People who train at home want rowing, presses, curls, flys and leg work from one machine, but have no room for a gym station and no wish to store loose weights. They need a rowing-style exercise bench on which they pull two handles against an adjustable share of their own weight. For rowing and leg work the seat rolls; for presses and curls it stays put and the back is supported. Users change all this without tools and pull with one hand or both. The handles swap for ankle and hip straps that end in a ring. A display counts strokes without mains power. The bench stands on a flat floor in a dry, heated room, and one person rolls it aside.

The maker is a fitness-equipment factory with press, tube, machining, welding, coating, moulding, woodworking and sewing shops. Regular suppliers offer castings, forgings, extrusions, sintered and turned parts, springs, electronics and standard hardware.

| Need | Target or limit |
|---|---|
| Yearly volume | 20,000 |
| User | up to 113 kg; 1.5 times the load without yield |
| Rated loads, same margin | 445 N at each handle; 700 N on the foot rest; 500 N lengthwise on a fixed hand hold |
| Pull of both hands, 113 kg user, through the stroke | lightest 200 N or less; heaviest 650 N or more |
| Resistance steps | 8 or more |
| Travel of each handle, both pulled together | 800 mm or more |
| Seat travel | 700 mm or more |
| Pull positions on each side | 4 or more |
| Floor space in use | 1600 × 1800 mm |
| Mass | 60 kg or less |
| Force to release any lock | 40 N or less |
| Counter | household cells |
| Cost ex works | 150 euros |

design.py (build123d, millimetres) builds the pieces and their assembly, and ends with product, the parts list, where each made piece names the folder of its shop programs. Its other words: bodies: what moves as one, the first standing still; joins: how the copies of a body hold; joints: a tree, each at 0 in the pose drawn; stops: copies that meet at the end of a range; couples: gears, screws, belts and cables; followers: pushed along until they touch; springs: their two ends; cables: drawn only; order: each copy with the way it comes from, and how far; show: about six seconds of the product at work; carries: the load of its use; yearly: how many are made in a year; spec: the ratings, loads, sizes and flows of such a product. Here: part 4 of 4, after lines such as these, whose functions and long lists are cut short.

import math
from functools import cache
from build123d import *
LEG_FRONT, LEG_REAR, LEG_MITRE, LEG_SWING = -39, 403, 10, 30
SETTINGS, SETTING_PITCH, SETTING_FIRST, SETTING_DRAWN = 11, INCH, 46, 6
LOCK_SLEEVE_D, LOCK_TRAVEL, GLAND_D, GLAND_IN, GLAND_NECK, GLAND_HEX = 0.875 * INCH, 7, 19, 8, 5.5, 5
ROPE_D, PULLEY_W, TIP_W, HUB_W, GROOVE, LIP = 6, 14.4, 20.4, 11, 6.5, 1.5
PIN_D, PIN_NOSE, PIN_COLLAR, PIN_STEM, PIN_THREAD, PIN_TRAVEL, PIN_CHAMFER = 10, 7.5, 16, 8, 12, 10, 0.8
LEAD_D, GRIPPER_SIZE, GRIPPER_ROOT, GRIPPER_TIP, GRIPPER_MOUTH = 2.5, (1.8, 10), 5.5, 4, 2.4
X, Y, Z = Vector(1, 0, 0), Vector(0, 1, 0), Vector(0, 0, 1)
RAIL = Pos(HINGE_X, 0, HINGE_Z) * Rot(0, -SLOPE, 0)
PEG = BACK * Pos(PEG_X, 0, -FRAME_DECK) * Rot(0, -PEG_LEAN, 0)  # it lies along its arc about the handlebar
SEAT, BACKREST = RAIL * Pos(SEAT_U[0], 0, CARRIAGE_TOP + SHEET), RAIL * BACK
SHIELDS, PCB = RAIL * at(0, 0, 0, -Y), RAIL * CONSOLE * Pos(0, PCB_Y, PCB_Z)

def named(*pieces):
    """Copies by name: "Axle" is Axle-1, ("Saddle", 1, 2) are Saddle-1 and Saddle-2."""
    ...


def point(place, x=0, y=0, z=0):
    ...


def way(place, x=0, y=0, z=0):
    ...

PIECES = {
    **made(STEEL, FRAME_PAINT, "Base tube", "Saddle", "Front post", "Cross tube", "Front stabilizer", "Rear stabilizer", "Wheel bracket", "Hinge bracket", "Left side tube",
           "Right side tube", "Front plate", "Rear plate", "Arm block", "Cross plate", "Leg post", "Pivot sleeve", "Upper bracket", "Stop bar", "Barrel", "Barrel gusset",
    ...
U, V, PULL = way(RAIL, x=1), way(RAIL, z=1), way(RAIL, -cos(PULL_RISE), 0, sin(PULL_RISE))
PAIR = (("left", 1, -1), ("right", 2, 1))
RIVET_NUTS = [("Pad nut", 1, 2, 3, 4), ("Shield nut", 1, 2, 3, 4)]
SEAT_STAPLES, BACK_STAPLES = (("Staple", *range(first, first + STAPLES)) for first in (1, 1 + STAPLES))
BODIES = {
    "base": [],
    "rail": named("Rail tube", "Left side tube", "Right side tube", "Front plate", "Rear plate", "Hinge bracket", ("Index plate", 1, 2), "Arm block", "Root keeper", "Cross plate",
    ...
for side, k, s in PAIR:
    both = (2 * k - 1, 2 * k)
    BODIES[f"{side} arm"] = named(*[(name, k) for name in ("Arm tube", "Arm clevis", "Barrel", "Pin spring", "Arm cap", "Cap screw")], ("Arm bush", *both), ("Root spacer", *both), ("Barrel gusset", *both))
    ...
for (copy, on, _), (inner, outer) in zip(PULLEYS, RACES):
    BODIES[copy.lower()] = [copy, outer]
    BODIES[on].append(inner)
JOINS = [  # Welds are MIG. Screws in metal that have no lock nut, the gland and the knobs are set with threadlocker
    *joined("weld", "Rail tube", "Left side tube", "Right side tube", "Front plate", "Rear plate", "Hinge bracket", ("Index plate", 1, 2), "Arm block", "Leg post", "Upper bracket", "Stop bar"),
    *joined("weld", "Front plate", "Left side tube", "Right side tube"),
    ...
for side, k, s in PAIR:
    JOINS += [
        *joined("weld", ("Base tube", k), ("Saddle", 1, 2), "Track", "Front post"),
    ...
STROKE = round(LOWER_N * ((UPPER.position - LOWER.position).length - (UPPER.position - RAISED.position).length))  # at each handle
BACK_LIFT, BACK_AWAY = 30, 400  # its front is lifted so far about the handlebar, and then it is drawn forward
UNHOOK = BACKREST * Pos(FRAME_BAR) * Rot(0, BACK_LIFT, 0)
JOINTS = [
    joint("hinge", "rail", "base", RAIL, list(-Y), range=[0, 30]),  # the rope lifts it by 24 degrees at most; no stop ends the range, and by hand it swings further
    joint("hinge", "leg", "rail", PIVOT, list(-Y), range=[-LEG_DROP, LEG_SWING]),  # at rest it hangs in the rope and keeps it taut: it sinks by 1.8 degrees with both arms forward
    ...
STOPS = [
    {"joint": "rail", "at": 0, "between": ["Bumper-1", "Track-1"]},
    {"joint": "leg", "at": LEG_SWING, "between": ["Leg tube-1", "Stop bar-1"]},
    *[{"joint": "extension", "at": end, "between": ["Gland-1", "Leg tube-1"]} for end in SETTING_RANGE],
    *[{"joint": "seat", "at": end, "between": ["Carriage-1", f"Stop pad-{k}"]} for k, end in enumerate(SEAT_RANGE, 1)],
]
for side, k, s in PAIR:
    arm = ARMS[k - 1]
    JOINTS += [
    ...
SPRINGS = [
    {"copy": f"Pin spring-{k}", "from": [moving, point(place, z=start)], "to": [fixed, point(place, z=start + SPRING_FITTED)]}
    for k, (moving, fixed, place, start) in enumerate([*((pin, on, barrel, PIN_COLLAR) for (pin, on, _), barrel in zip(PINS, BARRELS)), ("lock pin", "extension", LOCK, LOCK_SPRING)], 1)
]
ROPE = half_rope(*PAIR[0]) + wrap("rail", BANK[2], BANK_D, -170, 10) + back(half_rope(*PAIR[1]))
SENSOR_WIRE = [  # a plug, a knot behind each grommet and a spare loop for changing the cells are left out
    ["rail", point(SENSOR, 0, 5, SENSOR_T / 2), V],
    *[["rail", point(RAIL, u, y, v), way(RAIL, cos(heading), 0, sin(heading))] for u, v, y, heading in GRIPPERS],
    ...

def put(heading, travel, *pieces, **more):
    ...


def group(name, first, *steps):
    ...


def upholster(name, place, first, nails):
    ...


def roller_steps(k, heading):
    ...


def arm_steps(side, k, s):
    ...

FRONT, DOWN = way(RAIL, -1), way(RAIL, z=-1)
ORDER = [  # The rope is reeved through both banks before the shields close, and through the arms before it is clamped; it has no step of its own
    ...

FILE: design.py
    group("rail", "Rail tube", put(-Y, 30, "Left side tube", "Index plate"), put(Y, 30, "Right side tube", ("Index plate", 2)), put(FRONT, 20, "Front plate"), put(U, 20, "Rear plate"),
          put(DOWN, 30, "Hinge bracket", "Arm block", "Leg post", "Upper bracket", "Stop bar"),
          put(DOWN, 30, "Cross plate", "Pivot sleeve"), put(DOWN, 70, "Bank keeper"), put(Y, 100, "Root keeper"),
          put(V, 20, "Grommet", RIVET_NUTS[0]), put(DOWN, 10, ("Grommet", 2)), put(-Y, 20, ("Shield nut", 1, 2)), put(Y, 20, ("Shield nut", 3, 4)),
          put(-Y, 20, "Pivot bush"), put(Y, 20, ("Pivot bush", 2)), put(DOWN, 80, "@upper bank"), put(-Y, 150, "Upper bolt"), put(Y, 20, "Bank nut"),
          put(-Z, 60, "@leg"), put(-Y, 80, "Pivot bolt"), put(Y, 25, "Pivot washer"), put(Y, 25, "Pivot nut"), put(V, 20, ("Stop pad", 1, 2)), put(V, 30, ("Pad screw", 1, 2, 3, 4)),
          put(U, 20, "@handlebar"), put(U, 45, ("Stub screw", 1, 2, 3, 4)), put(Y, 90, "@right shield"), put(-Y, 90, "Left shield"),
          put(-Y, 90, ("Joining screw", 1, 2), ("Shield screw", 1, 2)), put(Y, 90, ("Shield screw", 3, 4)), put(U, 20, "Shield cover"), put(U, 30, "Cover screw")),
    put(-Y, 90, "Axle"), put(Z, 90, "@rail"),
    *[put(s * Y, 30, (name, k)) for _, k, s in PAIR for name in ("Hinge cover", "Cover spacer", "Axle washer", "Axle screw")],
    *arm_steps(*PAIR[0]), *arm_steps(*PAIR[1]),
    group("seat pad", "Seat board", *upholster("Seat", SEAT, 1, SEAT_STAPLES)),

    group("seat", "Carriage", put(DOWN, 40, ("Tab gusset", 1, 2)), put(V, 20, ("Seat bar", 1, 2)), put(-Y, 20, "Seat loop"), put(Y, 30, ("Seat loop", 2), ("Barrel", 3)),
          *[{"put": named((name, 3)), "path": [list(-Y * inward), [60 * c for c in DOWN]]} for name, inward in (("Pin spring", 50), ("Pull pin", 70))],  # up between the cheeks, then into the barrel
          put(Y, 30, "Seat grip"), put(V, 20, "@seat pad"), put(DOWN, 30, ("Board screw", 1, 2, 3, 4))),
    {"put": ["@seat"], "path": [list(Y * PIN_NOSE), [100 * c for c in V]]},
    *[step for k, heading in enumerate((FRONT, FRONT, U, U, DOWN, DOWN), 1) for step in roller_steps(k, heading)],
    put(FRONT, 30, "Foot plate"), put(FRONT, 20, ("Foot screw", 1, 2, 3, 4)),
    group("board", "Circuit board", put(way(PCB, z=1), 20, "Display", ("Switch body", 1, 2), ("Switch button", 1, 2)),
          put(way(PCB, z=-1), 10, ("Holder tape", 1, 2)), put(way(PCB, z=-1), 20, "Cell holder"), put(way(PCB, z=-1), 30, ("Cell", 1, 2))),
    group("console", "Console", put(way(PCB, z=-1), 70, "@board"), put(way(PCB, z=-1), 70, ("PCB screw", 1, 2, 3, 4))),
    put(V, 50, "@console"), put(-Y, 20, "Console screw"), put(Y, 20, ("Console screw", 2)),
    group("peg", "Peg plate", put(way(RAIL * PEG, z=-1), 20, "Peg")),
    group("backrest", "Back board", *upholster("Back", BACKREST, 5, BACK_STAPLES), put(way(BACKREST, z=-1), 20, "Back frame"),
          put(way(BACKREST, z=-1), 70, "@peg"), put(way(BACKREST, z=-1), 70, ("Frame washer", 1, 2), ("Peg screw", 1, 2)), put(way(BACKREST, z=-1), 70, ("Board screw", 5, 6))),
    {"put": ["@backrest"], "turn": {"at": point(UNHOOK), "axis": list(Y), "angle": BACK_LIFT}, "path": [[30 * c for c in way(UNHOOK, -1)], [100 * c for c in V]]},
]

product = {
    "name": "Body-weight rope exercise bench",
    "yearly": 20000,
    "pieces": PIECES,
    "bodies": BODIES,
    "joins": JOINS,
    "joints": JOINTS,
    "stops": STOPS,
    "couples": [  # Each handle is free by itself, and the leg follows the mean of the two, nearly in proportion
        {"follows": "leg", "drive": "left handle", "ratio": LEG_SWING / STROKE, "cable": True},
        {"follows": "right handle", "drive": "left handle", "ratio": 1, "cable": True},
    ],
    "followers": [{"joint": "rail", "between": ["Leg wheel-1", "Track-1"], "toward": -1}],
    "springs": SPRINGS,
    "cables": [{"d": ROPE_D, "finish": "black rope", "through": ROPE}, {"d": LEAD_D, "finish": "black rubber", "through": SENSOR_WIRE}],
    "order": ORDER,
    "show": [
        {"move": {"left handle": 0.8 * STROKE}, "seconds": 1.4},
        {"move": {"left handle": 0}, "seconds": 1.2},
        {"move": {"lock pin": LOCK_TRAVEL, "left pin": PIN_TRAVEL, "right pin": PIN_TRAVEL}, "seconds": 0.3},
        {"move": {"extension": -3 * SETTING_PITCH, "left arm": 32.5, "right arm": 32.5}, "seconds": 0.9},
        {"move": {"lock pin": 0, "left pin": 0, "right pin": 0}, "seconds": 0.3},
        {"move": {"left handle": 0.55 * STROKE}, "seconds": 1.4},
        {"move": {"left handle": 0}, "seconds": 1.2},
    ],
    "carries": [{"on": ["Seat cover-1", "Back cover-1"], "newtons": 1110}],
    "spec": {
        "size": [1420, None, None],
        "grams": 50000,
        "volts": 3,
        "loads": [
            *[{"on": f"Tip pulley-{k}", "newtons": 445, "way": PULL} for k in (1, 2)],
            {"on": "Foot plate-1", "newtons": 700, "way": FRONT},
            {"on": "Handlebar-1", "newtons": 500, "way": FRONT},
        ],
    },
}
